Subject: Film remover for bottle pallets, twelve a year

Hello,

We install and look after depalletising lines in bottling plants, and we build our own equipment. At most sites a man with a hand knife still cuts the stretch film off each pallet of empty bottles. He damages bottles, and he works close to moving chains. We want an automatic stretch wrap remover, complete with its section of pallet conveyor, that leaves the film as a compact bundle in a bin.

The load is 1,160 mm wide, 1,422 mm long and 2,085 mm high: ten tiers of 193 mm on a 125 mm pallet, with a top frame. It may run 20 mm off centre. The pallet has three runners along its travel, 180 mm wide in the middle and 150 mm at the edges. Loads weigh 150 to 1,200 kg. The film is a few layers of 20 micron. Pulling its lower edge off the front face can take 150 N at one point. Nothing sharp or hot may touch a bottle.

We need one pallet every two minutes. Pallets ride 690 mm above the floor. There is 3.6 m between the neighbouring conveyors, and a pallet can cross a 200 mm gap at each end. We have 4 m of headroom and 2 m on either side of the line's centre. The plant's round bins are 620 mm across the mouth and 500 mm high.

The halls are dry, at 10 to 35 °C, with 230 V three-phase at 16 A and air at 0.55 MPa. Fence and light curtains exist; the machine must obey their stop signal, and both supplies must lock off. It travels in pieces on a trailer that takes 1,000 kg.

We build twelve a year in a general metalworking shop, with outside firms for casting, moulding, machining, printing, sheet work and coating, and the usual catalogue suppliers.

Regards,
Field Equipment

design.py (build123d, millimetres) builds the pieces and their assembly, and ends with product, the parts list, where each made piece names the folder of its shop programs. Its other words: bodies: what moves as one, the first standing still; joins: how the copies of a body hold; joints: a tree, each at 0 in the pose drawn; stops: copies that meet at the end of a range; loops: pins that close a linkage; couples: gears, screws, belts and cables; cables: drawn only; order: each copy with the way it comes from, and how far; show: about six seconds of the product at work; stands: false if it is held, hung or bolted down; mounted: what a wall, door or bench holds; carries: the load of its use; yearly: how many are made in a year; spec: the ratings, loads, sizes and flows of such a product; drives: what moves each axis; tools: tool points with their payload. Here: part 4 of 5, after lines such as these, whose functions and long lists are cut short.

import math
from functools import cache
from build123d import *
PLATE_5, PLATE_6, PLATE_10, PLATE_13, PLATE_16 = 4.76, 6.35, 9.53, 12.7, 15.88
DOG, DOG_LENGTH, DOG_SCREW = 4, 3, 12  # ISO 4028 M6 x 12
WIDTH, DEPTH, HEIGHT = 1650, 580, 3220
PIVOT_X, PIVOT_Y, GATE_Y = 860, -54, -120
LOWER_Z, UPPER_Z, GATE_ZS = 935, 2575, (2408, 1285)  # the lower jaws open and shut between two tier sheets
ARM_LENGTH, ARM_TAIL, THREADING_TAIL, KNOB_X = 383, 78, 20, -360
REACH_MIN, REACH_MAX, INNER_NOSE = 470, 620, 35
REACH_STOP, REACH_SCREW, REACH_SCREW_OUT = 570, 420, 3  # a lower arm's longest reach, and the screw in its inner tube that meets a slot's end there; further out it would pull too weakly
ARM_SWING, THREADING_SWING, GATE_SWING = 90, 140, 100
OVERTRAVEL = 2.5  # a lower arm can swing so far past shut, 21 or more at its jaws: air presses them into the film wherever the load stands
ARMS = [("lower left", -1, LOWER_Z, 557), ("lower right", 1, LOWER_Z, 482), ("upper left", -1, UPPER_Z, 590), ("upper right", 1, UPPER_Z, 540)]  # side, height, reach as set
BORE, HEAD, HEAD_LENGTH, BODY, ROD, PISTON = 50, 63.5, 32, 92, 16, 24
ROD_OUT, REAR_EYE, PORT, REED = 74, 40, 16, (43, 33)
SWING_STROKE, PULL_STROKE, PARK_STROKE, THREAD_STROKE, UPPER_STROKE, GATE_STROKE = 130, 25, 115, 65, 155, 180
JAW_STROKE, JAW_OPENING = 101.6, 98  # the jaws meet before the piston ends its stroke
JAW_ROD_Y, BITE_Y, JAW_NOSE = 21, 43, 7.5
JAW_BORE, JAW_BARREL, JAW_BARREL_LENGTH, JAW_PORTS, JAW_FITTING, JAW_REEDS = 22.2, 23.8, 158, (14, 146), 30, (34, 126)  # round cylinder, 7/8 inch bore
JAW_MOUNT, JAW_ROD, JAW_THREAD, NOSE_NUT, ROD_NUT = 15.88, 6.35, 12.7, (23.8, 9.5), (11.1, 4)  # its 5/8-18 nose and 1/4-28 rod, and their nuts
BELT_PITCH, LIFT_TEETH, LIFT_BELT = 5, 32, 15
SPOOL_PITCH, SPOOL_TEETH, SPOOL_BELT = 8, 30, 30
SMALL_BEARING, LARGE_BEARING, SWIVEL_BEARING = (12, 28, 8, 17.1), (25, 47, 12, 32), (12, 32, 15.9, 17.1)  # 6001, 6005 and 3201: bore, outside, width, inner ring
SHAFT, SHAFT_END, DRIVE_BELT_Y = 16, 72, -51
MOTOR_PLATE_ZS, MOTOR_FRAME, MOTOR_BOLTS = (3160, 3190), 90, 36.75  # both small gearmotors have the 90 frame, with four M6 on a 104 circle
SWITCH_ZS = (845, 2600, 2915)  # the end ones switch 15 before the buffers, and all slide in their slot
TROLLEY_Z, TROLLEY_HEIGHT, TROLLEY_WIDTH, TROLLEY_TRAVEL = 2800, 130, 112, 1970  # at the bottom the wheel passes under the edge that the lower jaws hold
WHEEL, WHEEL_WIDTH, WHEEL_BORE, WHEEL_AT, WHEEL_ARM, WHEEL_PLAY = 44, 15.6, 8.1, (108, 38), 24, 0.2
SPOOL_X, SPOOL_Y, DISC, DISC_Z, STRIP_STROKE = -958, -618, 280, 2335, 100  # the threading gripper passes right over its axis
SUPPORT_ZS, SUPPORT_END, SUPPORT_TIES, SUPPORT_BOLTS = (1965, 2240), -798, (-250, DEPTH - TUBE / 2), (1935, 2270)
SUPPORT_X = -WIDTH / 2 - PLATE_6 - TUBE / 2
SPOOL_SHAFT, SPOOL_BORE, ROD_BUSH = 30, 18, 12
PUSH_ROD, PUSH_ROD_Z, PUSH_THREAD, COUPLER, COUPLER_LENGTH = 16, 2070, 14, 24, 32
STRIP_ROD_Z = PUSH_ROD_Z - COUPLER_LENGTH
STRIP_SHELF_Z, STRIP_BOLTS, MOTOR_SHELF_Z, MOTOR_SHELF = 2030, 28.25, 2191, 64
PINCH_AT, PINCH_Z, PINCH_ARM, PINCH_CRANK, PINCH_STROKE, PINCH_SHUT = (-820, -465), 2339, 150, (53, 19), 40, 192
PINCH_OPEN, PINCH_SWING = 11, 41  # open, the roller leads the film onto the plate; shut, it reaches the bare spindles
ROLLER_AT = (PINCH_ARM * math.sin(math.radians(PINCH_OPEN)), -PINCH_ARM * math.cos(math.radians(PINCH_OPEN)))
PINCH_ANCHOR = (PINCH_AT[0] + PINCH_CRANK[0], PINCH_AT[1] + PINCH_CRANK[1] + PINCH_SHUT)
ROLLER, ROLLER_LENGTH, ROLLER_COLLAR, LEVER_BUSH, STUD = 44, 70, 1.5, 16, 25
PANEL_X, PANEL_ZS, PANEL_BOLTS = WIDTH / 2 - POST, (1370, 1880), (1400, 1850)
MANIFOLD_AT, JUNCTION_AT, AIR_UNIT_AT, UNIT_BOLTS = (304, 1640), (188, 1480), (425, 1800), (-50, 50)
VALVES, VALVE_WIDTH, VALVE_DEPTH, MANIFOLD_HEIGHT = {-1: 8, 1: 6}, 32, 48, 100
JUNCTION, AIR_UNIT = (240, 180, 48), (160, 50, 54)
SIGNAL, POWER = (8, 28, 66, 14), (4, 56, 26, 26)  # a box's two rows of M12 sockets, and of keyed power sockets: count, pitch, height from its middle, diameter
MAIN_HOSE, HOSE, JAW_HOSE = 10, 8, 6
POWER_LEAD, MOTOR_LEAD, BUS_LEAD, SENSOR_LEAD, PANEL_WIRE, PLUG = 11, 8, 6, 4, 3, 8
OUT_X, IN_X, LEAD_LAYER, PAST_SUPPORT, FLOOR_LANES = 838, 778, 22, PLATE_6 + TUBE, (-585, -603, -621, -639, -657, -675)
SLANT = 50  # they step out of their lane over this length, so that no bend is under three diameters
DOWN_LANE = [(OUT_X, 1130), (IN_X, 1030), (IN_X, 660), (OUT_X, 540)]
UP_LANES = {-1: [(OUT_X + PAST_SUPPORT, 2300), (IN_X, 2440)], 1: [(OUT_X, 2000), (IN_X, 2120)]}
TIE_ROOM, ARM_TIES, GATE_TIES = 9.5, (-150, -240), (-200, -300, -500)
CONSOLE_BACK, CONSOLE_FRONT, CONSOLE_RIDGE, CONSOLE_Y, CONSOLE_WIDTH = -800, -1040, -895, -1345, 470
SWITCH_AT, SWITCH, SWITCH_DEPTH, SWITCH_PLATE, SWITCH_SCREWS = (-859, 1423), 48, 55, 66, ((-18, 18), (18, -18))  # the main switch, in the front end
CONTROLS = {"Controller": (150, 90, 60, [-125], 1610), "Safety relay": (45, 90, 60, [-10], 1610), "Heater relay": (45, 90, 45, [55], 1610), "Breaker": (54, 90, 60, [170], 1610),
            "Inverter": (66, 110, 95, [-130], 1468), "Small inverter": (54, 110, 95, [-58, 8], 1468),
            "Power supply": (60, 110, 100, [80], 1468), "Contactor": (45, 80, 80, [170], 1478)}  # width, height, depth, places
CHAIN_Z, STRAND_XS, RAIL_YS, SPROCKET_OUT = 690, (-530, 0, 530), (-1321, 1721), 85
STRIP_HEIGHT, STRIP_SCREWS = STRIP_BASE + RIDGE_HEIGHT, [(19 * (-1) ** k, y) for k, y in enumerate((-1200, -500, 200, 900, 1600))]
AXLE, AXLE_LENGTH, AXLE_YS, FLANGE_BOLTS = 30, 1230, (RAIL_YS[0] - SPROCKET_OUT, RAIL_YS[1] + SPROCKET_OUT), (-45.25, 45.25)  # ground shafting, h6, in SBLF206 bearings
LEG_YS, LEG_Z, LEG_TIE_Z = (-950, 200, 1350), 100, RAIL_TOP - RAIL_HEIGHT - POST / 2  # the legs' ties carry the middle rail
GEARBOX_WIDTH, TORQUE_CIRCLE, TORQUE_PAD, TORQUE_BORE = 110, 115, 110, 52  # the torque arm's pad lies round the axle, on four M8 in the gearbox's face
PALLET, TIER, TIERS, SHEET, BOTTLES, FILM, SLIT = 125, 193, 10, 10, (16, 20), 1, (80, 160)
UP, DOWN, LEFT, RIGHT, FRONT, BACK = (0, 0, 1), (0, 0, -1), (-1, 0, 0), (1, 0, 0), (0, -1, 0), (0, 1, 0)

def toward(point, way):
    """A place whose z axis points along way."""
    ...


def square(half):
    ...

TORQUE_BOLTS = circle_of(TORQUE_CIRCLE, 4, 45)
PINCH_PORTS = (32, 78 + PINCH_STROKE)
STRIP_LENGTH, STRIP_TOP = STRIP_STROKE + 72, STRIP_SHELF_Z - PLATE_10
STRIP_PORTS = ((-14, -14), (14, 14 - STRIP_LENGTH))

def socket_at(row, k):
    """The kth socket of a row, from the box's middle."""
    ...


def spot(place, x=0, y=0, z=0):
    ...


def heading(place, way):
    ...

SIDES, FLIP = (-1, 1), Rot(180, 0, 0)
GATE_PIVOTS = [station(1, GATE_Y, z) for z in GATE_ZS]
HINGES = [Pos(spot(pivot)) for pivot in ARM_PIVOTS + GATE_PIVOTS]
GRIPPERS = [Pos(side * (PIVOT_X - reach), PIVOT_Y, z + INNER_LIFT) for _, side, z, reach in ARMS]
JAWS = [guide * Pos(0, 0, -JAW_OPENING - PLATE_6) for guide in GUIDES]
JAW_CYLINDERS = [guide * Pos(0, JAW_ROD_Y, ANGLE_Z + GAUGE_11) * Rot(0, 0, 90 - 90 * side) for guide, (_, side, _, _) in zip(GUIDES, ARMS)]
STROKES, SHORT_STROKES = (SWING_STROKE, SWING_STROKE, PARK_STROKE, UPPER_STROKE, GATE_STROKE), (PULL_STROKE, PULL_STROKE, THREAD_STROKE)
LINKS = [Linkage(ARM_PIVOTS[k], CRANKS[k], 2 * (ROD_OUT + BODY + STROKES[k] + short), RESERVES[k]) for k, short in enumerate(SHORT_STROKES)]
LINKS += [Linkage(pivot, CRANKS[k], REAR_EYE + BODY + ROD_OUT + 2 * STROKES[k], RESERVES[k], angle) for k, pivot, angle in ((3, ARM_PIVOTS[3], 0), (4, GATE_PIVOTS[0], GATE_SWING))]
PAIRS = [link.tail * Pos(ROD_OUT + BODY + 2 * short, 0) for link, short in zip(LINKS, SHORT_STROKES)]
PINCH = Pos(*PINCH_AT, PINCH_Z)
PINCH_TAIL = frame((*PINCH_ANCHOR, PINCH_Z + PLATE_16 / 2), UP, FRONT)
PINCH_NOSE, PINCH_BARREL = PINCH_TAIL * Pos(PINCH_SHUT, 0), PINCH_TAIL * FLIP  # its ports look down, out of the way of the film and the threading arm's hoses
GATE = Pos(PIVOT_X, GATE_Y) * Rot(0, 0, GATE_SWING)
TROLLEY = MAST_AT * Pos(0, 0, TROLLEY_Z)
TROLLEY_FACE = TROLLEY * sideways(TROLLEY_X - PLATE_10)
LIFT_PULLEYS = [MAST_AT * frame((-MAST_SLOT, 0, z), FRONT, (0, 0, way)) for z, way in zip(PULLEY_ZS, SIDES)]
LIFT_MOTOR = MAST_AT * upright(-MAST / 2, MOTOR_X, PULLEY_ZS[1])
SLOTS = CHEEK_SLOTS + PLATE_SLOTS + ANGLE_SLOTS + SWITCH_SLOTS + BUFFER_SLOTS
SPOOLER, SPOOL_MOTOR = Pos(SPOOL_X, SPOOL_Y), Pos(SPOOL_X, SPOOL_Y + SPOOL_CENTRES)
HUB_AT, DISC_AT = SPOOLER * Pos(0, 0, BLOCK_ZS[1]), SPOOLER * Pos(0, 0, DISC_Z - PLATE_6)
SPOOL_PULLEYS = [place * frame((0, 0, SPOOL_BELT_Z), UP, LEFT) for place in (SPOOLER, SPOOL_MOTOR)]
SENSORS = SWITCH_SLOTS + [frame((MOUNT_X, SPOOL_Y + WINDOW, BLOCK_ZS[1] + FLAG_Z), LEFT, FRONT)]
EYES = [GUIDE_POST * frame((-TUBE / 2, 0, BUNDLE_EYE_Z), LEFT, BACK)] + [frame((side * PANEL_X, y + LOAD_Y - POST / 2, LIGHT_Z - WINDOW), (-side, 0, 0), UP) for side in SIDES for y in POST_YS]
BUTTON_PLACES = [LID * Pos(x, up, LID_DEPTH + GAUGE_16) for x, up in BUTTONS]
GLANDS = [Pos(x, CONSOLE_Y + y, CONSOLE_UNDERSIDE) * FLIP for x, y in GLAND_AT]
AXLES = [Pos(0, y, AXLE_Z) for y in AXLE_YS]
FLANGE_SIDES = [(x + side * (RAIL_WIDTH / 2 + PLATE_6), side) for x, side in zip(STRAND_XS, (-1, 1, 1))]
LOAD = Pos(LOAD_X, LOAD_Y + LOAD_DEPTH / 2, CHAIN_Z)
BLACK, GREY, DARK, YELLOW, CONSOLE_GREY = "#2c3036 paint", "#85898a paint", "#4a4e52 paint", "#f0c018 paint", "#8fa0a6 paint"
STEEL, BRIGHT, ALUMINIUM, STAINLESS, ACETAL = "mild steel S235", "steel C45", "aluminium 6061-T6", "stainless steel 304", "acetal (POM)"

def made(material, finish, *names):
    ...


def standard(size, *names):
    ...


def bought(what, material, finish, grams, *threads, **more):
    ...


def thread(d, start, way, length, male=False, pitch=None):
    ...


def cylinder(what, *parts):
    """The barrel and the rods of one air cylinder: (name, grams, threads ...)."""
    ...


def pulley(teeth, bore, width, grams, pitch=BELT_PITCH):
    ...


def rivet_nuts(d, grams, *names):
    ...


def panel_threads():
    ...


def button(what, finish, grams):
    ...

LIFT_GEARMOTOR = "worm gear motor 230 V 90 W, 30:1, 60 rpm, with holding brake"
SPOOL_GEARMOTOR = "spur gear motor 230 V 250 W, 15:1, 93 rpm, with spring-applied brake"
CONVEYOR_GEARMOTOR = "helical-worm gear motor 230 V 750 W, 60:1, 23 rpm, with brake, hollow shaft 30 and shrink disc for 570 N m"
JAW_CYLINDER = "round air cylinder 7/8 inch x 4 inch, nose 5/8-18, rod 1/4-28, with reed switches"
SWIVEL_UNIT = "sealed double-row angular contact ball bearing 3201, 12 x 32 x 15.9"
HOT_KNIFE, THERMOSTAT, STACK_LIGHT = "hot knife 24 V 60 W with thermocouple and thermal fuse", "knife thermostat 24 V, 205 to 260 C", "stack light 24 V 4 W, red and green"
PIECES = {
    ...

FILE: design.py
    **made(BRIGHT, "steel", "Conveyor axle"),  # ground h6 shafting, the size that set-screw bearings take
    **made(STAINLESS, "stainless steel", "Fixed jaw", "Moving jaw"),
    **made(BRIGHT, "steel", "Spindle"),  # nickel-plated, so that the bundle slides off
    **made("phosphor bronze", "bronze", "Pivot bush", "Lever bush"),
    **made("aluminium 6063-T6", "aluminium", "Mast"),
    **made(ALUMINIUM, "aluminium", "Pulley cheek", "Motor plate", "Trolley plate", "Trolley side", "Bearing block", "Block spacer", "Cable saddle", "Swivel cup", "Pinch lever"),
    **made(ALUMINIUM, YELLOW, "Stripper plate"),
    **made(ACETAL, "white plastic", "Jaw slide", "Trolley pad", "Pinch roller"),
    **made("PTFE", "white plastic", "Guide wheel"),  # it runs 2 mm from the hot blade
    **made("HDPE", "black plastic", "Wear strip", "Return strip"),
    **standard("ISO4762 M4x6", "Bite screw"),
    **standard("ISO4762 M4x12", "Jaw screw", "Knife screw"),
    **standard("ISO4762 M4x16", "Angle screw"),
    **standard("ISO4762 M4x30", "Guide screw"),
    **standard("ISO4762 M4x40", "Box screw"),
    **standard("ISO4762 M5x12", "Lamp screw"),
    **standard("ISO4762 M5x20", "Side screw", "Pad screw"),
    **standard("ISO4762 M6x14", "Mast screw", "Plate screw", "Sensor screw"),
    **standard("ISO4762 M6x16", "Cheek screw", "Lift motor screw", "Spooler motor screw"),
    **standard("ISO4762 M6x20", "Buffer screw", "Saddle screw", "Guide post screw"),
    **standard("ISO4762 M6x25", "Eye screw"),
    **standard("ISO4762 M6x70", "Socket bolt"),
    **standard("ISO4762 M8x20", "Stripper screw", "Stud screw", "Torque screw"),
    **standard("ISO4762 M8x25", "Bracket screw", "Support screw"),
    **standard("ISO4762 M8x35", "Block screw"),
    **standard("ISO7380 M3x6", "Control screw"),
    **standard("ISO7380 M4x12", "Switch screw"),
    **standard("ISO7380 M5x8", "Guard screw"),
    **standard("ISO7380 M5x10", "Unit screw", "Door screw"),
    **standard("ISO7380 M5x25", "Lid screw"),
    **standard("ISO7380 M6x8", "Stand screw"),
    **standard("ISO7380 M6x20", "Panel screw", "Edge screw", "Deck screw", "Return screw"),
    **standard("ISO7380 M8x16", "Swivel screw"),
    **standard("ISO10642 M4x16", "Disc screw"),
    **standard("ISO10642 M4x20", "Slide screw", "Clamp screw"),
    **standard("ISO10642 M6x25", "Strip screw"),
    **standard("ISO4017 M10x30", "Truss bolt", "Flange bolt", "Arm stop"),
    **standard("ISO4017 M10x60", "Jack screw"),
    **standard("ISO4017 M10x100", "Gate stop"),
    **standard("ISO4026 M5x12", "Lift set screw", "Drive set screw", "Spooler set screw"),
    **standard("ISO4026 M6x8", "Insert screw"),
    **standard("ISO4026 M6x20", "Reach screw"),
    **standard("ISO10511 M4", "Angle nut"),
    **standard("ISO7040 M6", "Socket nut"),
    **standard("ISO4032 M16", "Foot nut"),
    **standard("ISO7089 M8", "Swivel washer"),
    **standard("ISO4032 M10", "Flange nut", "Stop nut", "Jack nut"),
    **standard("DIN6799 9", "Clevis clip", "Pinch clip"),
    **standard("DIN6799 12", "Pivot clip"),
    **standard("BEARING 6001", "Small outer ring", "Small inner ring"),
    **standard("BEARING 6005", "Large outer ring", "Large inner ring"),
    **rivet_nuts(6, 3, "Panel nut", "Guide post nut", "Eye nut", "Edge nut", "Strip nut", "Deck nut", "Reach nut"),
    **rivet_nuts(8, 5, "Bracket nut", "Support nut"),
    **rivet_nuts(10, 8, "Truss nut"),
    "Dog screw": bought("set screw with dog point ISO 4028 M6 x 12", "steel", "blackened steel", 2, thread(6, (0, 0, 0), DOWN, DOG_SCREW - DOG_LENGTH, True)),
    "Axle pin": bought("heavy spring pin ISO 8752 8 x 50", "spring steel", "blackened steel", 12),
    "Nose nut": bought("mounting nut 5/8-18 UNF", "steel", "zinc steel", 20, thread(JAW_MOUNT, (0, 0, 0), UP, NOSE_NUT[1])),
    "Rod nut": bought("jam nut 1/4-28 UNF", "steel", "zinc steel", 2, thread(JAW_ROD, (0, 0, 0), UP, ROD_NUT[1])),
    "Swivel outer ring": bought(SWIVEL_UNIT, "steel", "steel", 34),
    "Swivel inner ring": bought(SWIVEL_UNIT, "steel", "steel", 24),
    "Rod bush": bought("self-lubricating polymer bush 16 x 18 x 12", "plastic", "dark grey plastic", 1),
    "Rod coupler": bought("floating joint M10 for air cylinders, 2500 N", "steel", "zinc steel", 80, thread(10, (0, 0, 0), DOWN, PUSH_THREAD, True), thread(10, (0, 0, COUPLER_LENGTH), DOWN, PUSH_THREAD + 2)),
    "Lid spacer": bought("steel spacer 10 x 5.5 x 15", STEEL, CONSOLE_GREY, 6),
    "Lift key": bought("parallel key DIN 6885 A 5 x 5 x 25", "steel", "steel", 5),
    "Drive key": bought("parallel key DIN 6885 A 4 x 4 x 25", "steel", "steel", 3),
    "Earth stud": bought("earthing weld stud M6 with its lugs and nut", STEEL, "zinc steel", 9),
    "Cable tie": bought("cable tie 4.8 x 300", "PA6", "black plastic", 2, flexible=True),
    "Weld nut": bought("weld nut DIN 929 M10", "mild steel S235", BLACK, 11, thread(10, (0, 0, 0), UP, 8.5)),
    "Star knob": bought("star knob with M10 x 15 stud", "plastic", "black plastic", 45, thread(10, (0, 0, 15), DOWN, 15, True)),
    "Slot nut": bought("T-slot nut M6, slot 8", "steel", "zinc steel", 9, thread(6, (0, 0, -0.3), DOWN, 7.3)),
    "Wheel axle": bought("shoulder screw ISO 7379 8 x 16, M6", "steel", "blackened steel", 13, thread(6, (0, 0, 0), DOWN, 11, True)),
    "Buffer": bought("polyurethane end buffer 25 x 12 with a steel sleeve", "TPU", "black rubber", 7),
    "Post plug": bought("tube plug 50.8 square", "LDPE", "#6a6e72 plastic", 22),
    "Warning plug": bought("tube plug 50.8 square, yellow", "LDPE", "#d8c030 plastic", 22),
    **cylinder("50 x 130 + 25, back to back", ("Lower barrels", 1900), ("Swing rod", 600), ("Pull rod", 450)),
    **cylinder("50 x 115 + 65, back to back", ("Threading barrels", 2000), ("Threading swing rod", 600), ("Threading rod", 490)),
    **cylinder("50 x 155", ("Upper barrel", 1350), ("Upper rod", 640)),
    **cylinder("50 x 180", ("Gate barrel", 1450), ("Gate rod", 680)),
    **cylinder("25 x 40", ("Pinch barrel", 190), ("Pinch rod", 210)),
    **cylinder("63 x 100", ("Stripper barrel", 1400, *[thread(8, (x, y, 0), DOWN, 14) for x, y in square(STRIP_BOLTS)]), ("Stripper rod", 400, thread(10, (0, 0, 0), DOWN, 18))),
    "Jaw barrel": bought(JAW_CYLINDER, "stainless steel", "stainless steel", 160, thread(JAW_MOUNT, (0, 0, 0), DOWN, JAW_THREAD, True)),
    "Jaw rod": bought(JAW_CYLINDER, "steel", "chrome", 55, thread(JAW_ROD, (0, 0, 0), DOWN, JAW_THREAD, True)),
    "Lift pulley": pulley(LIFT_TEETH, SHAFT, LIFT_BELT, 130),
    "Drive pulley": pulley(LIFT_TEETH, 12, LIFT_BELT, 135),
    "Spooler pulley": pulley(SPOOL_TEETH, SPOOL_SHAFT, SPOOL_BELT, 360, SPOOL_PITCH),
    "Motor pulley": pulley(SPOOL_TEETH, 15, SPOOL_BELT, 420, SPOOL_PITCH),
    "Lift belt": bought("toothed belt HTD 5M, 15 wide, 5300 long, open ends in the clamp", "TPU", "#3f5288 plastic", 330),
    "Drive belt": bought("toothed belt HTD 350-5M-15", "rubber", "black rubber", 20),
    "Spooler belt": bought("toothed belt HTD 560-8M-30", "rubber", "black rubber", 95),
    "Lift motor": bought(LIFT_GEARMOTOR, "aluminium", "aluminium", 3400, *[thread(6, (x, y, 0), DOWN, 14) for x, y in square(MOTOR_BOLTS)]),
    "Lift motor shaft": bought(LIFT_GEARMOTOR, "steel", "steel", 75),
    "Spooler motor": bought(SPOOL_GEARMOTOR, "aluminium", DARK, 7000, *[thread(6, (x, y, 0), DOWN, 14) for x, y in square(MOTOR_BOLTS)]),
    "Spooler motor shaft": bought(SPOOL_GEARMOTOR, "steel", "steel", 120),
    "Conveyor motor": bought(CONVEYOR_GEARMOTOR, "aluminium", "#3c5a78 paint", 16500, *[thread(8, (-GEARBOX_WIDTH / 2, y, z), RIGHT, 16) for y, z in TORQUE_BOLTS]),
    "Hollow shaft": bought(CONVEYOR_GEARMOTOR, "steel", "steel", 1500),
    "Sprocket": bought("sprocket 16B, 16 teeth, finish-bored 30 with a cross hole 8", "steel", "blackened steel", 1900),
    "Chain": bought("flat-top roller chain 16B", "steel", "steel", 21600),
    "Flange housing": bought("flange bearing unit SBLF206", "cast iron", DARK, 340),
    "Flange insert": bought("flange bearing unit SBLF206", "steel", "steel", 260, thread(6, (0, AXLE / 2, 27), BACK, 7.5)),
    "Levelling foot": bought("levelling foot M16 x 110, pad 90 with an anchor hole", "steel", "zinc steel", 750, thread(16, (0, 0, 32), UP, LEG_Z - 2, True)),
    "Knife holder": bought(HOT_KNIFE, "ceramic", "#c8382c paint", 70),
    "Knife blade": bought(HOT_KNIFE, "stainless steel", "steel", 6),
    "Knife box": bought(THERMOSTAT, "aluminium", YELLOW, 240),
    "Knife dial": bought(THERMOSTAT, "plastic", "#4a4030 plastic", 15),
    "Mast switch": bought("inductive sensor 24 V, 8 mm on all metals", "plastic", "#30343a plastic", 35),
    "Home switch": bought("flat inductive sensor 24 V, 5 mm", "plastic", "#30343a plastic", 35),
    "Photo eye": bought("diffuse photoelectric sensor 24 V, 400 mm", "plastic", "#30343a plastic", 35),
    "Beam sender": bought("through-beam sender 24 V with a 1 mm slit", "plastic", "#30343a plastic", 35),
    "Beam receiver": bought("through-beam receiver 24 V with a 1 mm slit, 1 ms", "plastic", "#30343a plastic", 35),
    "Left manifold": bought("valve manifold 24 V, eight 5/2 solenoid valves with exhaust throttles, a regulator for the lower arm, bus node", "aluminium", GREY, 3100, *panel_threads()),
    "Right manifold": bought("valve manifold 24 V, six 5/2 solenoid valves with exhaust throttles, a regulator for the lower arm, bus node", "aluminium", GREY, 2500, *panel_threads()),
    "Junction box": bought("junction box IP65 with a fused bus node, 16 M12 sockets and 8 keyed power sockets", "aluminium", GREY, 1500, *panel_threads()),
    "Air unit": bought("lockable filter, regulator, pressure switch and 24 V soft-start dump valve, 0.55 MPa", "aluminium", "aluminium", 1400, *panel_threads()),
    "Lamp pole": bought(STACK_LIGHT, "aluminium", "aluminium", 220),
    "Green lamp": bought(STACK_LIGHT, "plastic", "#30c080 plastic", 60),
    "Red lamp": bought(STACK_LIGHT, "plastic", "#a83020 plastic", 60),
    "Controller": bought("programmable controller 24 V, 32 inputs, 24 outputs, field bus", "plastic", "dark grey plastic", 600),
    "Safety relay": bought("two-channel safety relay 24 V, three safety contacts of 6 A and a signal contact", "plastic", "yellow plastic", 250),
    "Heater relay": bought("solid-state relay 24 V 10 A", "plastic", "black plastic", 150),
    "Main switch": bought("three-pole switch-disconnector 230 V 25 A, for front mounting", "plastic", "dark grey plastic", 130, *[thread(4, (x, y, 0), DOWN, 9) for x, y in SWITCH_SCREWS]),
    "Switch handle": bought("padlockable main switch handle", "plastic", "#8c4034 plastic", 45),
    "Breaker": bought("three-pole circuit breaker 230 V 16 A", "plastic", "white plastic", 360),
    "Inverter": bought("frequency inverter 230 V 0.75 kW 4.2 A with fan and brake output", "aluminium", "dark grey plastic", 900),
    "Small inverter": bought("frequency inverter 230 V 0.25 kW 1.7 A with brake output", "aluminium", "dark grey plastic", 650),
    "Power supply": bought("power supply 230 V to 24 V 10 A", "aluminium", "aluminium", 800),
    "Contactor": bought("contactor 230 V 18 A, coil 24 V", "plastic", "light grey plastic", 380),
    "Stop button": button("emergency stop button 22 mm, two channels", "red plastic", 70),
    "Start button": button("lit push button 22 mm, 24 V", "#70e0b0 plastic", 45),
    "Push button": button("push button 22 mm, 24 V", "white plastic", 40),
    "Button nut": bought("button lock nut M22 x 1", "plastic", "black plastic", 3, thread(22, (0, 0, 0), UP, 6, pitch=1)),
    "Gland": bought("cable gland M20 x 1.5", "plastic", "black plastic", 14, thread(20, (0, 0, 0), DOWN, 9, True, 1.5)),
    "Gland nut": bought("gland lock nut M20 x 1.5", "plastic", "black plastic", 3, thread(20, (0, 0, 0), UP, 5, pitch=1.5)),
    "Pallet": bought("bulk bottle pallet", "HDPE", "#33383e plastic", 25000, prop=True),
    "Tier sheet": bought("tier sheet", "card", "#c8a47e paint", 1200, prop=True),
    "Bottle tier": bought("tier of 320 empty bottles", "PET", "#92958e plastic", 11000, prop=True),
    "Top frame": bought("top frame", "HDPE", "#4c525a plastic", 5000, prop=True),
    "Film": bought("stretch film, slit", "LDPE", "clear", 60, prop=True, flexible=True),
    "Waste bin": bought("waste bin 130 l", "HDPE", "#62645e plastic", 3500, prop=True),
}


def one(name, k=0):
    return f"{name}-{k + 1}"


def some(name, count, k=0):
    """The kth set of count copies."""
    return [one(name, k * count + i) for i in range(count)]


def sets(k=0, **counts):
    return [copy for name, count in counts.items() for copy in some(name.replace("_", " "), count, k)]


def joined(how, a, *others):
    return [[a, b, how] for b in others]


def put(names, way=UP, travel=60, **more):
    return {"put": [names] if isinstance(names, str) else names, "from": list(way), "travel": travel, **more}


def group(name, *steps):
    return {"group": name, "steps": list(steps)}


def hinge(name, on, moves, at, axis=UP, **more):
    return {"name": name, "type": "hinge", "on": on, "moves": moves, "at": list(at), "axis": list(axis), **more}


def slide(name, on, moves, at, axis, span, **more):
    return {"name": name, "type": "slide", "on": on, "moves": moves, "at": list(at), "axis": list(axis), "range": list(span), **more}


def drive(joint, fixed, moving, rated, peak, speed, **more):
    return {"joint": joint, "by": [fixed, moving], "rated": rated, "peak": peak, "speed": speed, **more}


def post(side, j):
    return one("Spooler post" if side < 0 else "Cutter post", j)


def riveted(name, hosts):
    return [[one(name, k), host, "crimp"] for k, host in enumerate(hosts)]


BODIES, JOINS, JOINTS, LOOPS, DRIVES, ORDER = {"frame": ["Spooler post-1"]}, [], [], [], [], []

# Rivet nuts and earth studs
JOINS += riveted("Bracket nut", [post(side, j) for side in [arm[1] for arm in ARMS] + [1, 1] for j in (0, 0, 1, 1)]) + riveted("Support nut", [post(-1, j) for j in (0, 0, 1, 1)])
JOINS += riveted("Truss nut", [post(side, j) for j in (0, 1) for side in (-1, -1, 1, 1)]) + riveted("Panel nut", [post(side, j) for side in SIDES for j in (0, 0, 1, 1)])
JOINS += riveted("Strip nut", [rail for rail in some("Chain rail", 3) for _ in STRIP_SCREWS]) + riveted("Deck nut", [one("Rail tie", 4 * bay + k) for bay in (0, 1) for k in (0, 1, 1, 2, 2, 3)])
JOINS += riveted("Edge nut", some("Outrigger", 4)) + riveted("Reach nut", some("Inner arm", 2)) + riveted("Guide post nut", ["Support end-1"] * 2) + riveted("Eye nut", ["Guide post-1", *[post(side, j) for side in SIDES for j in (0, 1)]])
JOINS += [[one("Earth stud", k), host, "weld"] for k, host in enumerate(("Console shell-1", "Console back-1", "Conveyor leg-1", "Foot socket-1", "Foot socket-3", "Gate bar-2"))]

# The conveyor: a welded frame, then its running gear
for bay in (0, 1):
    for tie in some("Rail tie", 4, bay):
        JOINS += joined("weld", tie, one("Chain rail", bay), one("Chain rail", bay + 1))
    JOINS += joined("weld", one("Chain rail", 2 * bay), *some("Outrigger", 2, bay), *some("Conveyor leg", 6)[bay::2])
for k in range(6):
    JOINS += joined("weld", one("Chain rail", k % 3), *some("Rail cheek", 2, k)) + joined("weld", one("Conveyor leg", k), one("Leg plate", k), one("Leg tie", k // 2))
JOINS += joined("weld", "Chain rail-2", *some("Leg tie", 3))
JOINS += joined("press", "Hollow shaft-1", "Conveyor axle-1") + joined("weld", "Torque arm-1", "Rail tie-1")
JOINS += [[one("Jack lug", k), one("Rail cheek", 6 + 2 * k + (side > 0)), "weld"] for k, (_, side) in enumerate(FLANGE_SIDES)]
for k in range(6):
    JOINS += joined("press", one("Axle pin", k), one("Conveyor axle", k // 3))
for k, name in enumerate(("drive axle", "idler axle")):
    BODIES[name] = sets(k, Conveyor_axle=1, Sprocket=3, Axle_pin=3, Flange_insert=3, Insert_screw=3)
BODIES["drive axle"] += ["Hollow shaft-1"]
JOINTS += [hinge("conveyor", "frame", "drive axle", spot(AXLES[0]), RIGHT), hinge("conveyor idler", "frame", "idler axle", spot(AXLES[1]), RIGHT)]
DRIVES += [drive("conveyor", "Conveyor motor-1", "Hollow shaft-1", 235, 350, 138, brake=True)]
ORDER += [
    group("conveyor frame", put("Chain rail-2"), put(some("Rail tie", 4), LEFT), put(some("Rail tie", 4, 1), RIGHT), put("Chain rail-1", LEFT), put("Chain rail-3", RIGHT),
          put(some("Rail cheek", 6), FRONT, 120), put(some("Rail cheek", 6, 1), BACK, 120), put(some("Conveyor leg", 6), DOWN), put(some("Leg tie", 3), FRONT, 80), put(some("Leg plate", 6), DOWN),
          put(some("Outrigger", 2), LEFT), put(some("Outrigger", 2, 1), RIGHT), put("Torque arm-1", FRONT), put("Jack lug-1", LEFT), put(some("Jack lug", 3)[1:], RIGHT), put("Earth stud-3", LEFT),
          put(some("Strip nut", 15) + some("Deck nut", 12) + some("Edge nut", 4), UP, 20), put(some("Foot nut", 6), DOWN), put(some("Levelling foot", 6), DOWN)),
    put("@conveyor frame"), put(some("Wear strip", 3)), put(some("Strip screw", 15)), put(some("Edge guard", 2)), put(some("Edge screw", 4)),
    put(some("Return strip", 3), FRONT, RAIL_YS[1] - RAIL_YS[0] + 200), put(some("Return screw", 6), DOWN, 30), put(["Conveyor motor-1", "Hollow shaft-1"], FRONT, 160), put(some("Torque screw", len(TORQUE_BOLTS)), RIGHT, 30),
]
for k, end in enumerate((FRONT, BACK)):
    ORDER += [put(some("Sprocket", 3, k), end, 170), *[put(sets(3 * k + j, Flange_housing=1, Flange_insert=1), end, 140) for j in range(3)], put(one("Conveyor axle", k), RIGHT, AXLE_LENGTH + 20),
              put(some("Axle pin", 3, k)), put(some("Flange nut", 6, k), end, 110),
              *[put(some("Flange bolt", 2, 3 * k + j), side, 40) for j, side in enumerate((LEFT, RIGHT, RIGHT))], put(some("Insert screw", 3, k), UP, 15)]
ORDER += [put(some("Jack nut", 3)), put(some("Jack screw", 3), FRONT, 50), {"put": some("Chain", 3), "in_place": "threaded"}, put(some("Deck plate", 6)), put(some("Deck screw", 12))]

# The portal: two welded legs and two welded trusses, bolted together
for k, (side, caps) in enumerate(zip(SIDES, (("Post cap-1", "Lamp cap-1"), ("Post cap-2", "Post cap-3")))):
    for j in (0, 1):
        JOINS += joined("weld", post(side, j), *some("Rung", 5, k), caps[j], one("Foot socket", 2 * k + j)) + joined("weld", one("Foot socket", 2 * k + j), one("Foot plate", 2 * k + j))
    rails = ["Tie rail-1"] if side < 0 else some("Tie rail", 2, 1)
    JOINS += [[rail, one("Rung", 5 * k + j + 1), "weld"] for j, rail in enumerate(rails)]
    outer_nuts, inner_nuts = ([nut for nut, host, how in JOINS if how == "crimp" and host in (post(side, 0), post(side, 1)) and nut.startswith(("Truss", "Panel", "Eye")) == inner] for inner in (False, True))
    ORDER += [group(f"leg {k + 1}", put(post(side, 0)), put(some("Rung", 5, k), BACK), put(post(side, 1), BACK), put(list(caps)), put(some("Foot socket", 2, k), DOWN, 120), put(some("Foot plate", 2, k), DOWN),
                    put(rails, (side, 0, 0)), put(one("Earth stud", 3 + k), BACK), put(outer_nuts, (side, 0, 0), 25), put(inner_nuts, (-side, 0, 0), 25)),
              put(f"@leg {k + 1}", (side, 0, 0), 300)]
for k, way in enumerate((FRONT, BACK)):
    for beam in some("Truss beam", 2, k):
        JOINS += joined("weld", beam, *some("Truss strut", 2, k), *some("Truss plate", 2, k))
    ORDER += [group(f"truss {k + 1}", put(one("Truss beam", 2 * k)), put(some("Truss strut", 2, k)), put(one("Truss beam", 2 * k + 1)), put(one("Truss plate", 2 * k), LEFT), put(one("Truss plate", 2 * k + 1), RIGHT)),
              put(f"@truss {k + 1}", way, 100), put(some("Truss bolt", 2, 2 * k), RIGHT, 40), put(some("Truss bolt", 2, 2 * k + 1), LEFT, 40)]

# Six brackets with their lugs, and the sleeves and bushes that turn between them
OUTBOARD = [(side, 0, 0) for _, side, _, _ in ARMS] + [RIGHT, RIGHT]
for k, out in enumerate(OUTBOARD):
    welded = (some("Arm lug", 2, k) if k < 4 else some("Gate lug", 2, k - 4)) + [one("Anchor lug", k)] * (k < 5)
    JOINS += joined("weld", one("Pivot bracket", k), *welded) + joined("press", one("Pivot sleeve", k), *some("Pivot bush", 2, k))
    ORDER += [group(f"bracket {k + 1}", put(one("Pivot bracket", k)), put(welded, out)), put(f"@bracket {k + 1}", out, 120), put(some("Bracket screw", 4, k), out, 35)]
ORDER += [put(some("Stop nut", 3), FRONT), put(some("Arm stop", 2), FRONT, 40), put("Gate stop-1", FRONT, 110)]


def bushes(k):
    return [put(one("Pivot bush", 2 * k), DOWN, 30), put(one("Pivot bush", 2 * k + 1), UP, 30)]


def pinned(k):
    return [put(one("Pivot pin", k), UP, 100), put(one("Pivot clip", k), FRONT, 35)]


def clevis_pin(k):
    return [one("Clevis pin", k), one("Clevis clip", k)]


def air_link(k, name, crank_body, barrels, rod, short_rod=None, second=None):
    """Bodies, joints and assembly of the cylinder that swings an arm or the gate."""
    link, stroke = LINKS[k], STROKES[k]
    BODIES[f"{name} barrel"], BODIES[f"{name} rod"] = [barrels], [rod, *clevis_pin(2 * k + 1)]
    anchored = f"{name} short rod" if short_rod else f"{name} barrel"
    BODIES[anchored] = [short_rod or barrels, *clevis_pin(2 * k)]
    JOINTS.append(hinge(f"{name} anchor", "frame", anchored, link.anchor))
    if short_rod:
        JOINTS.append(slide(f"{name} {second}", anchored, f"{name} barrel", link.anchor, link.axis, (-SHORT_STROKES[k], 0)))
        DRIVES.append(drive(f"{name} {second}", barrels, short_rod, 870, 970, 40))
    JOINTS.append(slide(f"{name} piston", f"{name} barrel", f"{name} rod", link.pin, link.axis, (round(link.out - stroke, 2), round(link.out, 2))))
    LOOPS.append({"between": [f"{name} rod", crank_body], "at": list(link.pin), "axis": list(UP)})
    ORDER.extend([put([barrels, rod] + [short_rod] * bool(short_rod), OUTBOARD[k], 100), put(some("Clevis pin", 2, k), UP, 42), put(some("Clevis clip", 2, k), FRONT, 22)])


# The gate and its mast; both sleeves are welded on one mandrel and reamed in line
OUTER, HINGEWARD, LOADWARD, AWAY = (heading(GATE, way) for way in (LEFT, RIGHT, BACK, FRONT))
for k in (0, 1):
    JOINS += joined("weld", one("Gate bar", k), *some("Gate stile", 2), "Gate brace-1", one("Pivot sleeve", 4 + k), one("Mast angle", k))
JOINS += joined("weld", "Crank pad-5", "Gate bar-1", "Gate crank-1")
for k in range(4):
    JOINS += joined("press", one("Small inner ring", k), ("Foot shaft-1", "Head shaft-1")[k // 2])
BODIES["gate"] = [*sets(Gate_bar=2, Gate_stile=2, Gate_brace=1, Gate_crank=1, Mast_angle=2, Mast=1, Slot_nut=len(SLOTS), Mast_screw=8, Pulley_cheek=4, Cheek_screw=8, Small_outer_ring=4, Lift_belt=1,
                        Motor_plate=1, Plate_screw=2, Lift_motor=1, Lift_motor_screw=4, Drive_belt=1, Buffer=2, Buffer_screw=2, Mast_switch=3, Sensor_screw=3), *sets(2, Pivot_sleeve=2, Pivot_bush=4), "Crank pad-5", "Earth stud-6"]
BODIES["foot pulley"] = ["Foot shaft-1", *sets(0, Small_inner_ring=2, Lift_pulley=1, Lift_set_screw=1)]
BODIES["head pulley"] = ["Head shaft-1", "Lift key-1", "Drive key-1", "Drive pulley-1", "Drive set screw-1", *sets(1, Small_inner_ring=2, Lift_pulley=1, Lift_set_screw=1)]
BODIES["lift rotor"] = ["Lift motor shaft-1", "Drive pulley-2", "Drive set screw-2"]
BODIES["trolley"] = sets(Trolley_plate=1, Trolley_side=2, Side_screw=4, Trolley_pad=2, Pad_screw=4, Belt_pad=1, Belt_clamp=1, Clamp_screw=4, Wheel_axle=1, Knife_holder=1, Knife_blade=1, Knife_screw=2,
                         Knife_box=1, Knife_dial=1, Box_screw=2, Cable_saddle=1, Saddle_screw=1)
BODIES["guide wheel"] = ["Guide wheel-1"]
JOINTS += [
    hinge("gate swing", "frame", "gate", spot(GATE_PIVOTS[0]), range=[-GATE_SWING, 0]),
    slide("trolley", "gate", "trolley", spot(TROLLEY, 0, 0, TROLLEY_HEIGHT / 2), UP, (-TROLLEY_TRAVEL, 0)),
    hinge("foot pulley", "gate", "foot pulley", spot(LIFT_PULLEYS[0]), LOADWARD),
    hinge("head pulley", "gate", "head pulley", spot(LIFT_PULLEYS[1]), LOADWARD),
    hinge("lift rotor", "gate", "lift rotor", spot(LIFT_MOTOR), LOADWARD),
    hinge("guide wheel", "trolley", "guide wheel", spot(TROLLEY_FACE, *WHEEL_AT, PLATE_10 + WHEEL_WIDTH / 2), HINGEWARD),
]
# A swing cylinder is rated at its crank's shortest lever; its peak is at the longest.
DRIVES += [drive("gate swing", "Gate barrel-1", "Gate rod-1", 50, 115, 25), drive("trolley", "Lift motor-1", "Lift motor shaft-1", 280, 420, 160, brake=True)]


def pulley_end(k, name, shaft):
    steps = [put(shaft), *[put("Lift key-1", DOWN, 15)] * k, put(one("Lift pulley", k), AWAY, 90), put(one("Lift set screw", k), (0, 0, SIDES[k]), 20)]
    for j, way in enumerate((AWAY, LOADWARD)):
        steps += [put(sets(2 * k + j, Small_outer_ring=1, Small_inner_ring=1), way, 50), put(one("Pulley cheek", 2 * k + j), way, 50)]
    return [group(name, *steps), put(f"@{name}", (0, 0, SIDES[k]), 100), put(some("Cheek screw", 2, 2 * k), AWAY, 25), put(some("Cheek screw", 2, 2 * k + 1), LOADWARD, 25)]


NUTS = some("Slot nut", len(SLOTS))
HIGH_NUTS = NUTS[4:10] + NUTS[-1:]
ORDER += [
    group("gate", put("Gate bar-2"), put([*some("Gate stile", 2), "Gate brace-1"]), put("Gate bar-1"), put(some("Pivot sleeve", 2, 2), UP, 70), put("Crank pad-5", AWAY), put("Gate crank-1", AWAY), put(some("Mast angle", 2), OUTER, 100), put("Earth stud-6", DOWN), *bushes(4), *bushes(5)),
    put("@gate", FRONT, 150), *pinned(4), *pinned(5),
    group("mast", put("Mast-1"), put([nut for nut in NUTS if nut not in HIGH_NUTS], DOWN, 2200),
          group("trolley", put("Trolley plate-1"), put(some("Trolley side", 2), HINGEWARD), put(some("Side screw", 4), OUTER, 30), put(some("Trolley pad", 2), HINGEWARD, 90),
                put(some("Pad screw", 2), AWAY, 30), put(some("Pad screw", 2, 1), LOADWARD, 30), put("Guide wheel-1", HINGEWARD), put("Wheel axle-1", HINGEWARD, 35),
                put(["Knife holder-1", "Knife blade-1"], UP, 110), put(some("Knife screw", 2), LOADWARD, 20), put("Cable saddle-1", OUTER), put("Saddle screw-1", OUTER, 35)),
          put("@trolley", UP, 480), put(HIGH_NUTS, UP, 350), put(some("Buffer", 2), AWAY), put(some("Buffer screw", 2), AWAY, 30),
          *pulley_end(0, "mast foot", "Foot shaft-1"), *pulley_end(1, "mast head", "Head shaft-1"),
          {"put": ["Lift belt-1"], "in_place": "threaded"}, put(["Belt pad-1", "Belt clamp-1"], UP, 110), put(some("Clamp screw", 4), OUTER, 30),
          put(["Knife box-1", "Knife dial-1"], OUTER), put(some("Box screw", 2), OUTER, 50),
          put("Motor plate-1", AWAY), put(some("Plate screw", 2), AWAY, 25), put(["Lift motor-1", "Lift motor shaft-1"], LOADWARD, 80),
          put("Drive key-1", DOWN, 15), put(some("Drive pulley", 2), AWAY, 40), put(some("Drive set screw", 2), UP, 20), {"put": ["Drive belt-1"], "in_place": "wound"},
          put(some("Lift motor screw", 4), AWAY, 35),  # tightened with the belt taut
          put(some("Mast switch", 3), HINGEWARD), put(some("Sensor screw", 3), HINGEWARD, 25)),
    put("@mast", OUTER, 150), put(some("Mast screw", 8), HINGEWARD, 25),
]
air_link(4, "gate", "gate", "Gate barrel-1", "Gate rod-1")

# The four arms with their grippers. Paired cylinders add their strokes: the short one gives a lower arm's first 14 degrees, or the threading arm's last 53.
ARM_PARTS = [("Outer arm-1", "Arm crank-1", "Lower barrels-1", "Swing rod-1", "Pull rod-1", "pull"), ("Outer arm-2", "Arm crank-2", "Lower barrels-2", "Swing rod-2", "Pull rod-2", "pull"),
             ("Threading arm-1", "Threading crank-1", "Threading barrels-1", "Threading swing rod-1", "Threading rod-1", "threading"), ("Outer arm-3", "Arm crank-3", "Upper barrel-1", "Upper rod-1", None, None)]
for k, ((name, side, z, reach), (outer, lever, barrels, rod, short_rod, second)) in enumerate(zip(ARMS, ARM_PARTS)):
    BODIES[f"{name} arm"] = [outer, lever, *sets(k, Crank_pad=1, Pivot_sleeve=1, Pivot_bush=2, Weld_nut=1, Star_knob=1)]
    BODIES[f"{name} head"] = sets(k, Inner_arm=1, Gripper_plate=1, Socket_plate=2, Socket_bolt=2, Socket_nut=2, Guide_bar=2, Guide_cover=2, Guide_screw=8, Fixed_jaw=1, Jaw_screw=2, Cylinder_angle=1,
                                  Angle_screw=2, Angle_nut=2, Jaw_barrel=1, Nose_nut=1) + sets(k, Reach_nut=1, Reach_screw=1) * (second == "pull")
    BODIES[f"{name} jaw"] = sets(k, Moving_jaw=1, Jaw_slide=1, Slide_screw=2, Bite_screw=1, Jaw_rod=1, Rod_nut=1)
    JOINS += joined("weld", outer, *sets(k, Crank_pad=1, Pivot_sleeve=1, Weld_nut=1)) + joined("weld", lever, one("Crank pad", k)) + joined("weld", one("Gripper plate", k), one("Socket plate", 2 * k + 1))
    JOINTS += [
        hinge(f"{name} swing", "frame", f"{name} arm", spot(HINGES[k]), (0, 0, side), range=[-OVERTRAVEL if second == "pull" else 0, THREADING_SWING if second == "threading" else ARM_SWING],
              **({"after": {f"{name} {second}": -SHORT_STROKES[k]}} if second else {})),
        slide(f"{name} reach", f"{name} arm", f"{name} head", spot(GRIPPERS[k]), (-side, 0, 0), (REACH_MIN - reach, (REACH_STOP if second == "pull" else REACH_MAX) - reach), holds_by=sets(k, Star_knob=1, Inner_arm=1),
              **({} if second == "pull" else {"comes_out": True})),
        slide(f"{name} jaw", f"{name} head", f"{name} jaw", spot(JAWS[k], 0, JAW_ROD_Y), UP, (0, JAW_OPENING)),
    ]
    DRIVES += [drive(f"{name} swing", barrels, rod, *((31, 95) if second == "threading" else (38, 110)), 40), drive(f"{name} jaw", *sets(k, Jaw_barrel=1, Jaw_rod=1), 170, 195, 200)]
    ORDER += [group(f"{name} arm", put(outer), put(one("Pivot sleeve", k), UP, 70), put(one("Crank pad", k), FRONT), put(lever, FRONT), put(one("Weld nut", k), DOWN), *bushes(k)), put(f"@{name} arm", FRONT, 100), *pinned(k)]
    air_link(k, name, f"{name} arm", barrels, rod, short_rod, second)
    ORDER += [
        group(f"{name} gripper", put(one("Gripper plate", k)), put(one("Socket plate", 2 * k + 1), FRONT), put(some("Guide bar", 2, k), BACK), put(some("Guide cover", 2, k), BACK), put(some("Guide screw", 8, k), FRONT, 40),
              put(one("Fixed jaw", k), BACK), put(some("Jaw screw", 2, k), UP, 20),
              group(f"{name} jaw cylinder", put(one("Cylinder angle", k)), put(sets(k, Jaw_barrel=1, Jaw_rod=1), UP, 150), put(one("Nose nut", k), DOWN, 140)),
              put(f"@{name} jaw cylinder", UP, 150), put(one("Angle nut", 2 * k), LEFT, 40), put(one("Angle nut", 2 * k + 1), RIGHT, 40), put(some("Angle screw", 2, k), FRONT, 25),
              group(f"{name} jaw", put(one("Moving jaw", k)), put(one("Jaw slide", k), DOWN), put([*some("Slide screw", 2, k), one("Bite screw", k)], UP, 30)),
              put(f"@{name} jaw", DOWN), put(one("Rod nut", k), DOWN, 30), put(one("Inner arm", k), FRONT), *[put(one("Reach nut", k), DOWN, 20)] * (second == "pull"), put(one("Socket plate", 2 * k), FRONT), put(some("Socket bolt", 2, k), UP, 80), put(some("Socket nut", 2, k), DOWN, 25)),
        put(f"@{name} gripper", (-side, 0, 0), ARM_LENGTH + REACH_MIN - reach), put(one("Star knob", k), DOWN, 25), *[put(one("Reach screw", k), DOWN, 25)] * (second == "pull"),
    ]
TIED = [("lower left arm", "Outer arm-1")] * 2 + [("lower right arm", "Outer arm-2")] * 2 + [("upper right arm", "Outer arm-3")] * 2
for k, (body, host) in enumerate(TIED + [("gate", "Gate bar-1")] * len(GATE_TIES)):
    JOINS += joined("tie", one("Cable tie", k), host)
    BODIES[body].append(one("Cable tie", k))
ORDER += [{"put": some("Cable tie", len(TIED) + len(GATE_TIES)), "in_place": "tied"}]

# The spooler
for beam in some("Support beam", 2):
    JOINS += joined("weld", beam, *some("Support tie", 2), "Support end-1", *some("Support pad", 2), "Spooler plate-1")
JOINS += joined("weld", "Spooler plate-1", "Cylinder shelf-1", "Motor shelf-1") + joined("weld", "Support beam-2", "Pinch shelf-1") + joined("weld", "Support beam-1", "Tie rail-2") + joined("weld", "Spooler guard-1", "Guard lid-1")
JOINS += joined("press", "Spooler hub-1", *some("Spindle", 4)) + joined("press", "Spooler shaft-1", *sets(Large_inner_ring=2, Rod_bush=2)) + joined("press", "Pinch lever-1", "Lever bush-1", "Roller axle-1")
JOINS += [[a, b, "press"] for a, b in (("Swivel inner ring-1", "Push rod-1"), ("Post plug-1", "Guide post-1"), ("Warning plug-1", "Support end-1"))]
BODIES["spooler"] = sets(Spooler_shaft=1, Rod_bush=2, Large_inner_ring=2, Spooler_hub=1, Dog_screw=4, Spindle=4, Spooler_pulley=1)
BODIES["spooler rotor"] = ["Spooler motor shaft-1", "Motor pulley-1", "Spooler set screw-1"]
BODIES["stripper rod"] = sets(Stripper_rod=1, Rod_coupler=1, Push_rod=1, Swivel_inner_ring=1, Swivel_washer=1, Swivel_screw=1)
BODIES["stripper plate"] = sets(Stripper_plate=1, Swivel_cup=1, Swivel_outer_ring=1, Disc_screw=4)
BODIES["pinch lever"] = ["Pinch clip-3", *sets(Pinch_lever=1, Lever_bush=1, Roller_axle=1)]
BODIES["pinch roller"], BODIES["pinch barrel"], BODIES["pinch rod"] = ["Pinch roller-1"], ["Pinch barrel-1"], ["Pinch rod-1", *clevis_pin(10)]

JOINTS += [
    hinge("spooler", "frame", "spooler", spot(HUB_AT)),
    hinge("spooler rotor", "frame", "spooler rotor", spot(SPOOL_PULLEYS[1])),
    slide("stripper", "frame", "stripper rod", spot(SPOOLER, 0, 0, STRIP_ROD_Z), UP, (0, STRIP_STROKE)),
    slide("stripper plate", "spooler", "stripper plate", spot(DISC_AT), UP, (0, STRIP_STROKE)),
    hinge("pinch", "frame", "pinch lever", spot(PINCH, 0, 0, PLATE_16 / 2), DOWN, range=[0, PINCH_SWING]),
    hinge("pinch roller", "pinch lever", "pinch roller", spot(PINCH, *ROLLER_AT, PLATE_16 + ROLLER_LENGTH / 2)),
    hinge("pinch anchor", "frame", "pinch barrel", spot(PINCH_TAIL)),
    slide("pinch piston", "pinch barrel", "pinch rod", spot(PINCH_NOSE), FRONT, (0, PINCH_STROKE)),
]
LOOPS += [{"between": ["stripper plate", "stripper rod"], "at": list(spot(DISC_AT, 0, 0, -SWIVEL_BEARING[2] / 2)), "axis": list(UP)}, {"between": ["pinch rod", "pinch lever"], "at": list(spot(PINCH_NOSE)), "axis": list(UP)}]
DRIVES += [drive("spooler", "Spooler motor-1", "Spooler motor shaft-1", 21, 32, 558, brake=True), drive("stripper", "Stripper barrel-1", "Stripper rod-1", 1500, 1700, 100), drive("pinch", "Pinch barrel-1", "Pinch rod-1", 12, 14, 45)]
ORDER += [
    group("spooler", put("Support beam-1"), put(some("Support tie", 2)), put("Support beam-2"), put("Support end-1", FRONT), put(some("Support pad", 2), RIGHT), put("Spooler plate-1", LEFT),
          put(["Cylinder shelf-1", "Motor shelf-1", "Tie rail-2"], LEFT), put("Pinch shelf-1"), put(some("Guide post nut", 2), LEFT, 20), put("Home switch-1", LEFT), put("Sensor screw-4", LEFT, 25),
          put(["Stripper barrel-1", "Stripper rod-1"], DOWN), put(some("Stripper screw", 4), UP, 30), put("Rod coupler-1", UP, 30), put(["Spooler motor-1", "Spooler motor shaft-1"], DOWN, 70),
          group("rotor", put("Spooler shaft-1"), put("Rod bush-1", DOWN, 20), put("Rod bush-2", UP, 20), put("Spooler pulley-1", UP, 130), put("Dog screw-1", LEFT, 20), put("Dog screw-2", FRONT, 20),
                put(sets(Large_outer_ring=1, Large_inner_ring=1), DOWN), put("Bearing block-1", DOWN), put(sets(1, Large_outer_ring=1, Large_inner_ring=1), UP, 80), put("Bearing block-2", UP, 80),
                group("hub", put("Spooler hub-1"), put(some("Spindle", 4), UP, 30)), put("@hub"), put("Dog screw-3", LEFT, 20), put("Dog screw-4", FRONT, 20)),
          put("@rotor", LEFT, 150), put("Block spacer-2", FRONT, 90), put(some("Block screw", 2, 1), RIGHT, 45), put("Motor pulley-1"), put("Spooler set screw-1", LEFT, 25),
          {"put": ["Spooler belt-1"], "in_place": "wound"},  # up over the lower block, through the gap that its spacer then fills
          put("Block spacer-1", FRONT, 90), put(some("Block screw", 2), RIGHT, 45), put(some("Spooler motor screw", 4), UP, 25),
          put("Push rod-1", UP, 260), put("Swivel cup-1", UP, 130), put(sets(Swivel_outer_ring=1, Swivel_inner_ring=1), UP, 30), put("Swivel washer-1"), put("Swivel screw-1", UP, 30),
          put("Stripper plate-1", UP, 120), put(some("Disc screw", 4), UP, 25), group("guard", put("Spooler guard-1"), put("Guard lid-1")), put("@guard", LEFT, 150), put(some("Guard screw", 4), LEFT, 20),
          put("Guide post-1", LEFT), put(some("Guide post screw", 2), LEFT, 75), put("Post plug-1"), put("Warning plug-1", DOWN),
          put("Eye nut-1", LEFT, 20), put("Photo eye-1", LEFT), put("Eye screw-1", LEFT, 35),
          put(some("Pinch stud", 2)), put(some("Stud screw", 2), DOWN, 30),
          group("pinch lever", put("Pinch lever-1"), put("Lever bush-1", UP, 25), put("Roller axle-1", UP, 25), put("Pinch roller-1", UP, 90), put("Pinch clip-3", LEFT, 22),
                put(["Pinch barrel-1", "Pinch rod-1"], BACK), put("Clevis pin-11", UP, 42), put("Clevis clip-11", FRONT, 22)),
          put("@pinch lever", UP, 35), put(some("Pinch clip", 2), LEFT, 22)),
    put("@spooler", LEFT, 300), put(some("Support screw", 4), LEFT, 35),
]

# Valve panels, stack light and console
for k, (units, first) in enumerate(((["Left manifold-1", "Junction box-1", "Air unit-1"], 0), (["Right manifold-1", "Junction box-2"], 6))):
    out, inward = (SIDES[k], 0, 0), (-SIDES[k], 0, 0)
    ORDER += [group(f"panel {k + 1}", put(one("Valve panel", k)), put(units, out), put(some("Unit screw", 10)[first:first + 2 * len(units)], inward, 20)),
              put(f"@panel {k + 1}", inward, 100), put(some("Panel screw", 4, k), inward, 30), put(some(("Beam sender", "Beam receiver")[k], 2), inward), put(some("Eye screw", 5)[2 * k + 1:2 * k + 3], inward, 35)]
JOINS += joined("weld", "Stand post-1", "Foot plate-5", "Stand flange-1") + joined("weld", "Console shell-1", "Console end-1", "Switch end-1", *some("Door bar", 4)) + joined("weld", "Console lid-1", *some("Lid spacer", 6))
CONTROL_UNITS = [copy for name, (_, _, _, ys, _) in CONTROLS.items() for copy in some(name, len(ys))]
BUTTON_OUT = heading(BUTTON_PLACES[0], UP)
ORDER += [
    put(["Lamp pole-1", "Green lamp-1", "Red lamp-1"]), put(some("Lamp screw", 2), UP, 20),
    group("stand", put("Stand post-1"), put("Foot plate-5", DOWN), put("Stand flange-1")), put("@stand"),
    group("console", put("Console shell-1"), put(some("Door bar", 4), FRONT, CONSOLE_WIDTH), put("Earth stud-1", BACK), put("Switch end-1", FRONT), put("Console end-1", BACK), put(some("Gland", len(GLANDS)), DOWN, 20),
          {"put": some("Gland nut", len(GLANDS)), "path": [[0, 0, 40], [220, 0, 0]]}, {"put": ["Main switch-1"], "path": [[0, 20, 0], [120, 0, 0]]}, put("Switch handle-1", FRONT), put(some("Switch screw", 2), FRONT, 20)),
    put("@console"), put(some("Stand screw", 4), UP, 15),
    group("controls", put("Console back-1"), put("Earth stud-2", LEFT), put(CONTROL_UNITS, LEFT), put(some("Control screw", 2 * len(CONTROL_UNITS)), LEFT, 15)), put("@controls", RIGHT, 130), put(some("Door screw", 6), RIGHT, 20),
    group("lid", put("Console lid-1"), put(some("Lid spacer", 6), -Vector(BUTTON_OUT), 20), put(["Stop button-1", "Start button-1", *some("Push button", 7)], BUTTON_OUT, 50), put(some("Button nut", 9), -Vector(BUTTON_OUT), 42)),
    put("@lid", BUTTON_OUT, 60), put(some("Lid screw", 6), BUTTON_OUT, 35),
    put("Waste bin-1", LEFT, 300),
]

BODIES["load"] = sets(Pallet=1, Tier_sheet=TIERS + 1, Bottle_tier=TIERS, Film=TIERS, Top_frame=1)


def arms(swing, short, *which):
    """A setting of the arms whose cylinders are paired."""
    return {key: value for name, second in which for key, value in ((f"{name} swing", swing), (f"{name} {second}", short))}


LOWER, THREADING = (("lower left", "pull"), ("lower right", "pull")), ("upper left", "threading")
PULLED, PARKED = 11.5, 87  # a lower arm with its short cylinder drawn in; the threading arm with its long one drawn in
LOAD_RUN, AT_JAWS = 1450, SWITCH_ZS[1] - TROLLEY_Z - TROLLEY_HEIGHT  # the load clears the front beam; the trolley waits with its wheel between the upper jaws
ARMS_OPEN = {"upper right swing": ARM_SWING, **arms(PARKED, 0, THREADING), **arms(ARM_SWING, -PULL_STROKE, *LOWER)}
JOINTS += [slide("load", "frame", "load", spot(LOAD), FRONT, (0, LOAD_RUN), comes_out=True, lifts_off=True, after=ARMS_OPEN)]
STACK = ["Pallet-1", *[copy for k in range(TIERS) for copy in sets(k, Tier_sheet=1, Bottle_tier=1)], one("Tier sheet", TIERS), "Top frame-1"]
JOINS += [[upper, lower, "rests"] for lower, upper in zip(STACK, STACK[1:])] + [[one("Film", k), one("Tier sheet", k), "rests"] for k in range(TIERS)]
ORDER += [group("load", *[put(copy) for copy in STACK], {"put": some("Film", TIERS), "in_place": "wound"}), put("@load", BACK, 1800)]


# Hoses and leads


def cable(d, finish, *stretches, radius=0):
    """Each stretch (body, point, point, ...) is tied down, with its corners rounded; between two stretches the cable hangs free."""
    through = []
    for body, *points in stretches:
        points = [Vector(p) for p in points]
        legs = [b - a for a, b in zip(points, points[1:])]
        rooms = [leg.length * (0.92 if k in (0, len(legs) - 1) else 0.48) for k, leg in enumerate(legs)]
        marks = [(points[0], legs[0])]
        for k, corner in enumerate(points[1:-1]):
            back = min((radius or 5 * d) * math.tan(math.radians(legs[k].get_angle(legs[k + 1])) / 2), rooms[k], rooms[k + 1])
            marks += [(corner - legs[k].normalized() * back, legs[k]), (corner + legs[k + 1].normalized() * back, legs[k + 1])]
        through += [[body, [round(v, 2) for v in at], [round(v, 3) for v in way.normalized()]] for at, way in [*marks, (points[-1], legs[-1])]]
    return {"d": d, "finish": finish, "through": through}


def route(points, *moves):
    """Goes on from the last point; each move gives the coordinates that change."""
    points = list(points)
    for move in moves:
        points.append(tuple(move.get(axis, value) for axis, value in zip("xyz", points[-1])))
    return points


def tied(d, finish, points, *moves):
    return cable(d, finish, ("frame", *route(points, *moves)))


def plug(body, place, length=4):
    """The last stretch, down the z axis of a port or socket."""
    return body, spot(place, 0, 0, length), spot(place)


def along_leg(side, start, layer, z):
    """From a port or socket out to its lane, and up or down the leg to z."""
    _, y, level = start
    lane = UP_LANES[side] if z > level else DOWN_LANE
    bends = [(side * (x + layer), y, height) for x, height in [(lane[0][0], level), *lane] if min(level, z) <= height <= max(level, z)]
    return route([start, *bends], {"z": z})


def from_valve(side, port, z):
    """From a manifold's port, counted from the front."""
    return along_leg(side, (side * (PANEL_X + VALVE_DEPTH), MANIFOLD_AT[0] + (port + 0.5 - VALVES[side]) * VALVE_WIDTH / 2, MANIFOLD_AT[1]), 0, z)


def from_box(side, row, k, z):
    """From a junction box's socket, counted from the front: the upper rows lead up, the lower ones down."""
    dy, dz = socket_at(row, k)
    return along_leg(side, (side * (PANEL_X + JUNCTION[2] + PLUG), JUNCTION_AT[0] + dy, JUNCTION_AT[1] + math.copysign(dz, z - JUNCTION_AT[1])), LEAD_LAYER, z)


def from_air_unit(dy, z):
    return along_leg(-1, (-PANEL_X - AIR_UNIT[2], AIR_UNIT_AT[0] + dy, AIR_UNIT_AT[1]), LEAD_LAYER, z)


def head_ports(place, back, way, stroke):
    return [place * Pos(back + way * x, 0, HEAD / 2 + PORT) for x in (HEAD_LENGTH / 2, BODY + stroke - HEAD_LENGTH / 2)]


AIR, GREY_HOSE, SHEATH = "#24262a plastic", "#b4b8b8 plastic", "black rubber"
YELLOW_LEAD, RED_WIRE, BLUE_WIRE, EARTH_WIRE = "#e6d860 plastic", "#b03028 plastic", "#2848a0 plastic", "#78a832 plastic"
BOX_TOP, MANIFOLD_BOTTOM, MANIFOLD_TOP = JUNCTION_AT[1] + JUNCTION[1] / 2, MANIFOLD_AT[1] - MANIFOLD_HEIGHT / 2, MANIFOLD_AT[1] + MANIFOLD_HEIGHT / 2
CABLES = []

# The swing cylinders: first port, socket, and the heights at which the hoses and the reed switches' lead leave the leg
for k, (name, side, first, socket, over, under) in enumerate((
        ("lower left", -1, 12, 7, LOWER_Z + 160, LOWER_Z - 110), ("lower right", 1, 8, 7, LOWER_Z + 160, LOWER_Z - 110), ("upper left", -1, 6, 7, UPPER_Z + 150, UPPER_Z - 100),
        ("upper right", 1, 2, 7, UPPER_Z + 150, UPPER_Z - 81), ("gate", 1, 4, 5, UPPER_Z - 81, GATE_ZS[0] - 110))):
    place, back = (PAIRS[k], 0) if k < 3 else (LINKS[k].tail, REAR_EYE)
    for j, port in enumerate(head_ports(place, back, 1, STROKES[k])[::-1] + (head_ports(place, back, -1, SHORT_STROKES[k]) if k < 3 else [])):
        CABLES += [cable(HOSE, AIR, ("frame", *route(from_valve(side, first + j, over), *[{"x": side * WIDTH / 2}] * (k > 1))), plug(f"{name} barrel", port, 2))]
    CABLES += [cable(SENSOR_LEAD, SHEATH, ("frame", *route(from_box(side, SIGNAL, socket, under), {"x": side * WIDTH / 2})), plug(f"{name} barrel", place * Pos(back + REED[0], 0, -REED[1]) * FLIP))]

# Each gripper's two hoses and its reed switches' lead cross the hinge on its axis; those of the threading arm hang in a loop that passes over the pinch cylinder
for k, ((name, side, z, reach), first) in enumerate(zip(ARMS, (10, 6, 4, 0))):
    for j in range(3):
        x, y, deep = side * PIVOT_X, PIVOT_Y + 8 * j - 4, name == "upper left"
        level = UP_LANES[-1][0][1] - 10 if deep else z + 125 + 8 * j
        source = from_valve(side, first + j, level) if j < 2 else from_box(side, SIGNAL, 6, level)
        if deep:
            leg = route(source, {"z": z - 85 + 8 * j}, {"y": y}, {"x": x, "z": z - 110})
            arm = [(x + 40, y - 30, z - 140), (x + 215, y - 110, z - 215 + 8 * j), (x + 375 - 12 * j, y - 70, z - 110), (x + 432 - 12 * j, y - 42, z + 20 + 8 * j)]
        else:
            leg = route(source, {"x": x + side * 8 * (j + 1), "y": source[-1][1] - SLANT}, {"x": x, "y": y}, {"z": z + 90})
            arm = [(x - side * 60, y, z + 55), (x - side * 110, y, z + 31), (x - side * max(reach - 230, 255), y, z + 31)]
        if j < 2:
            head = [(JAW_FITTING + 75, -side * 20, 30 + 50 * j), (JAW_FITTING + 35, 0, JAW_PORTS[j]), (JAW_FITTING, 0, JAW_PORTS[j])]
        else:
            head = [(JAW_FITTING + 75, -side * 30, 60), (JAW_FITTING + 25, -side * 18, 85), (-15, -side * 18, 85), (-15, 0, 65), (-15, 0, JAW_REEDS[0] + 11)]
        CABLES += [cable(JAW_HOSE if j < 2 else SENSOR_LEAD, GREY_HOSE, ("frame", *leg), (f"{name} arm", *arm), (f"{name} head", *[spot(JAW_CYLINDERS[k], *p) for p in head]), radius=300 * deep)]

# The spooler's hoses and leads pass outside the leg, and under its frame, but for the pinch cylinder's hoses, which run along its top
UNDER_SPOOLER, OUTSIDE, BEFORE_POST, BEFORE_SHELF = STRIP_TOP - STRIP_LENGTH - 40, -945, -60, PINCH_AT[1] - 45
HOME, EYE_LEAD = spot(SENSORS[3], -8, 0, 8), spot(EYES[0], -8, 0, 8)


def to_spooler(row, k, dz):
    source = from_box(-1, row, k, UNDER_SPOOLER + dz)
    return route(source, {"x": OUTSIDE, "y": source[-1][1] - SLANT}, {"y": BEFORE_POST})


for j in (0, 1):
    (x, z), port = STRIP_PORTS[j], PINCH_BARREL * Pos(PINCH_PORTS[j], 0, 12 + PORT)
    CABLES += [tied(HOSE, AIR, from_valve(-1, j, UNDER_SPOOLER + 12 * (1 - j)), {"y": BEFORE_POST}, {"x": SPOOL_X + x, "y": SPOOL_Y + 95}, {"z": STRIP_TOP + z}, {"y": SPOOL_Y + 58}),
               cable(JAW_HOSE, AIR, ("frame", *route(from_valve(-1, 2 + j, SUPPORT_ZS[1] + 25 + 10 * j), {"y": BEFORE_POST}, {"x": SUPPORT_X, "y": SUPPORT_TIES[0] + 60}, {"y": spot(port)[1]}, {"x": PINCH_AT[0]})), plug("pinch barrel", port)),
               cable(SENSOR_LEAD, YELLOW_LEAD, ("frame", *route(to_spooler(SIGNAL, 1 + j, 90 + 10 * j), {"x": PINCH_AT[0] + 25 + 10 * j, "y": BEFORE_SHELF}, {"z": PINCH_Z - 55}, {"x": PINCH_ANCHOR[0] + 30, "y": PINCH_AT[1] + 50})),
                     plug("pinch barrel", PINCH_BARREL * toward((PINCH_PORTS[1] - 18 - 45 * j, -16, 0), FRONT)))]
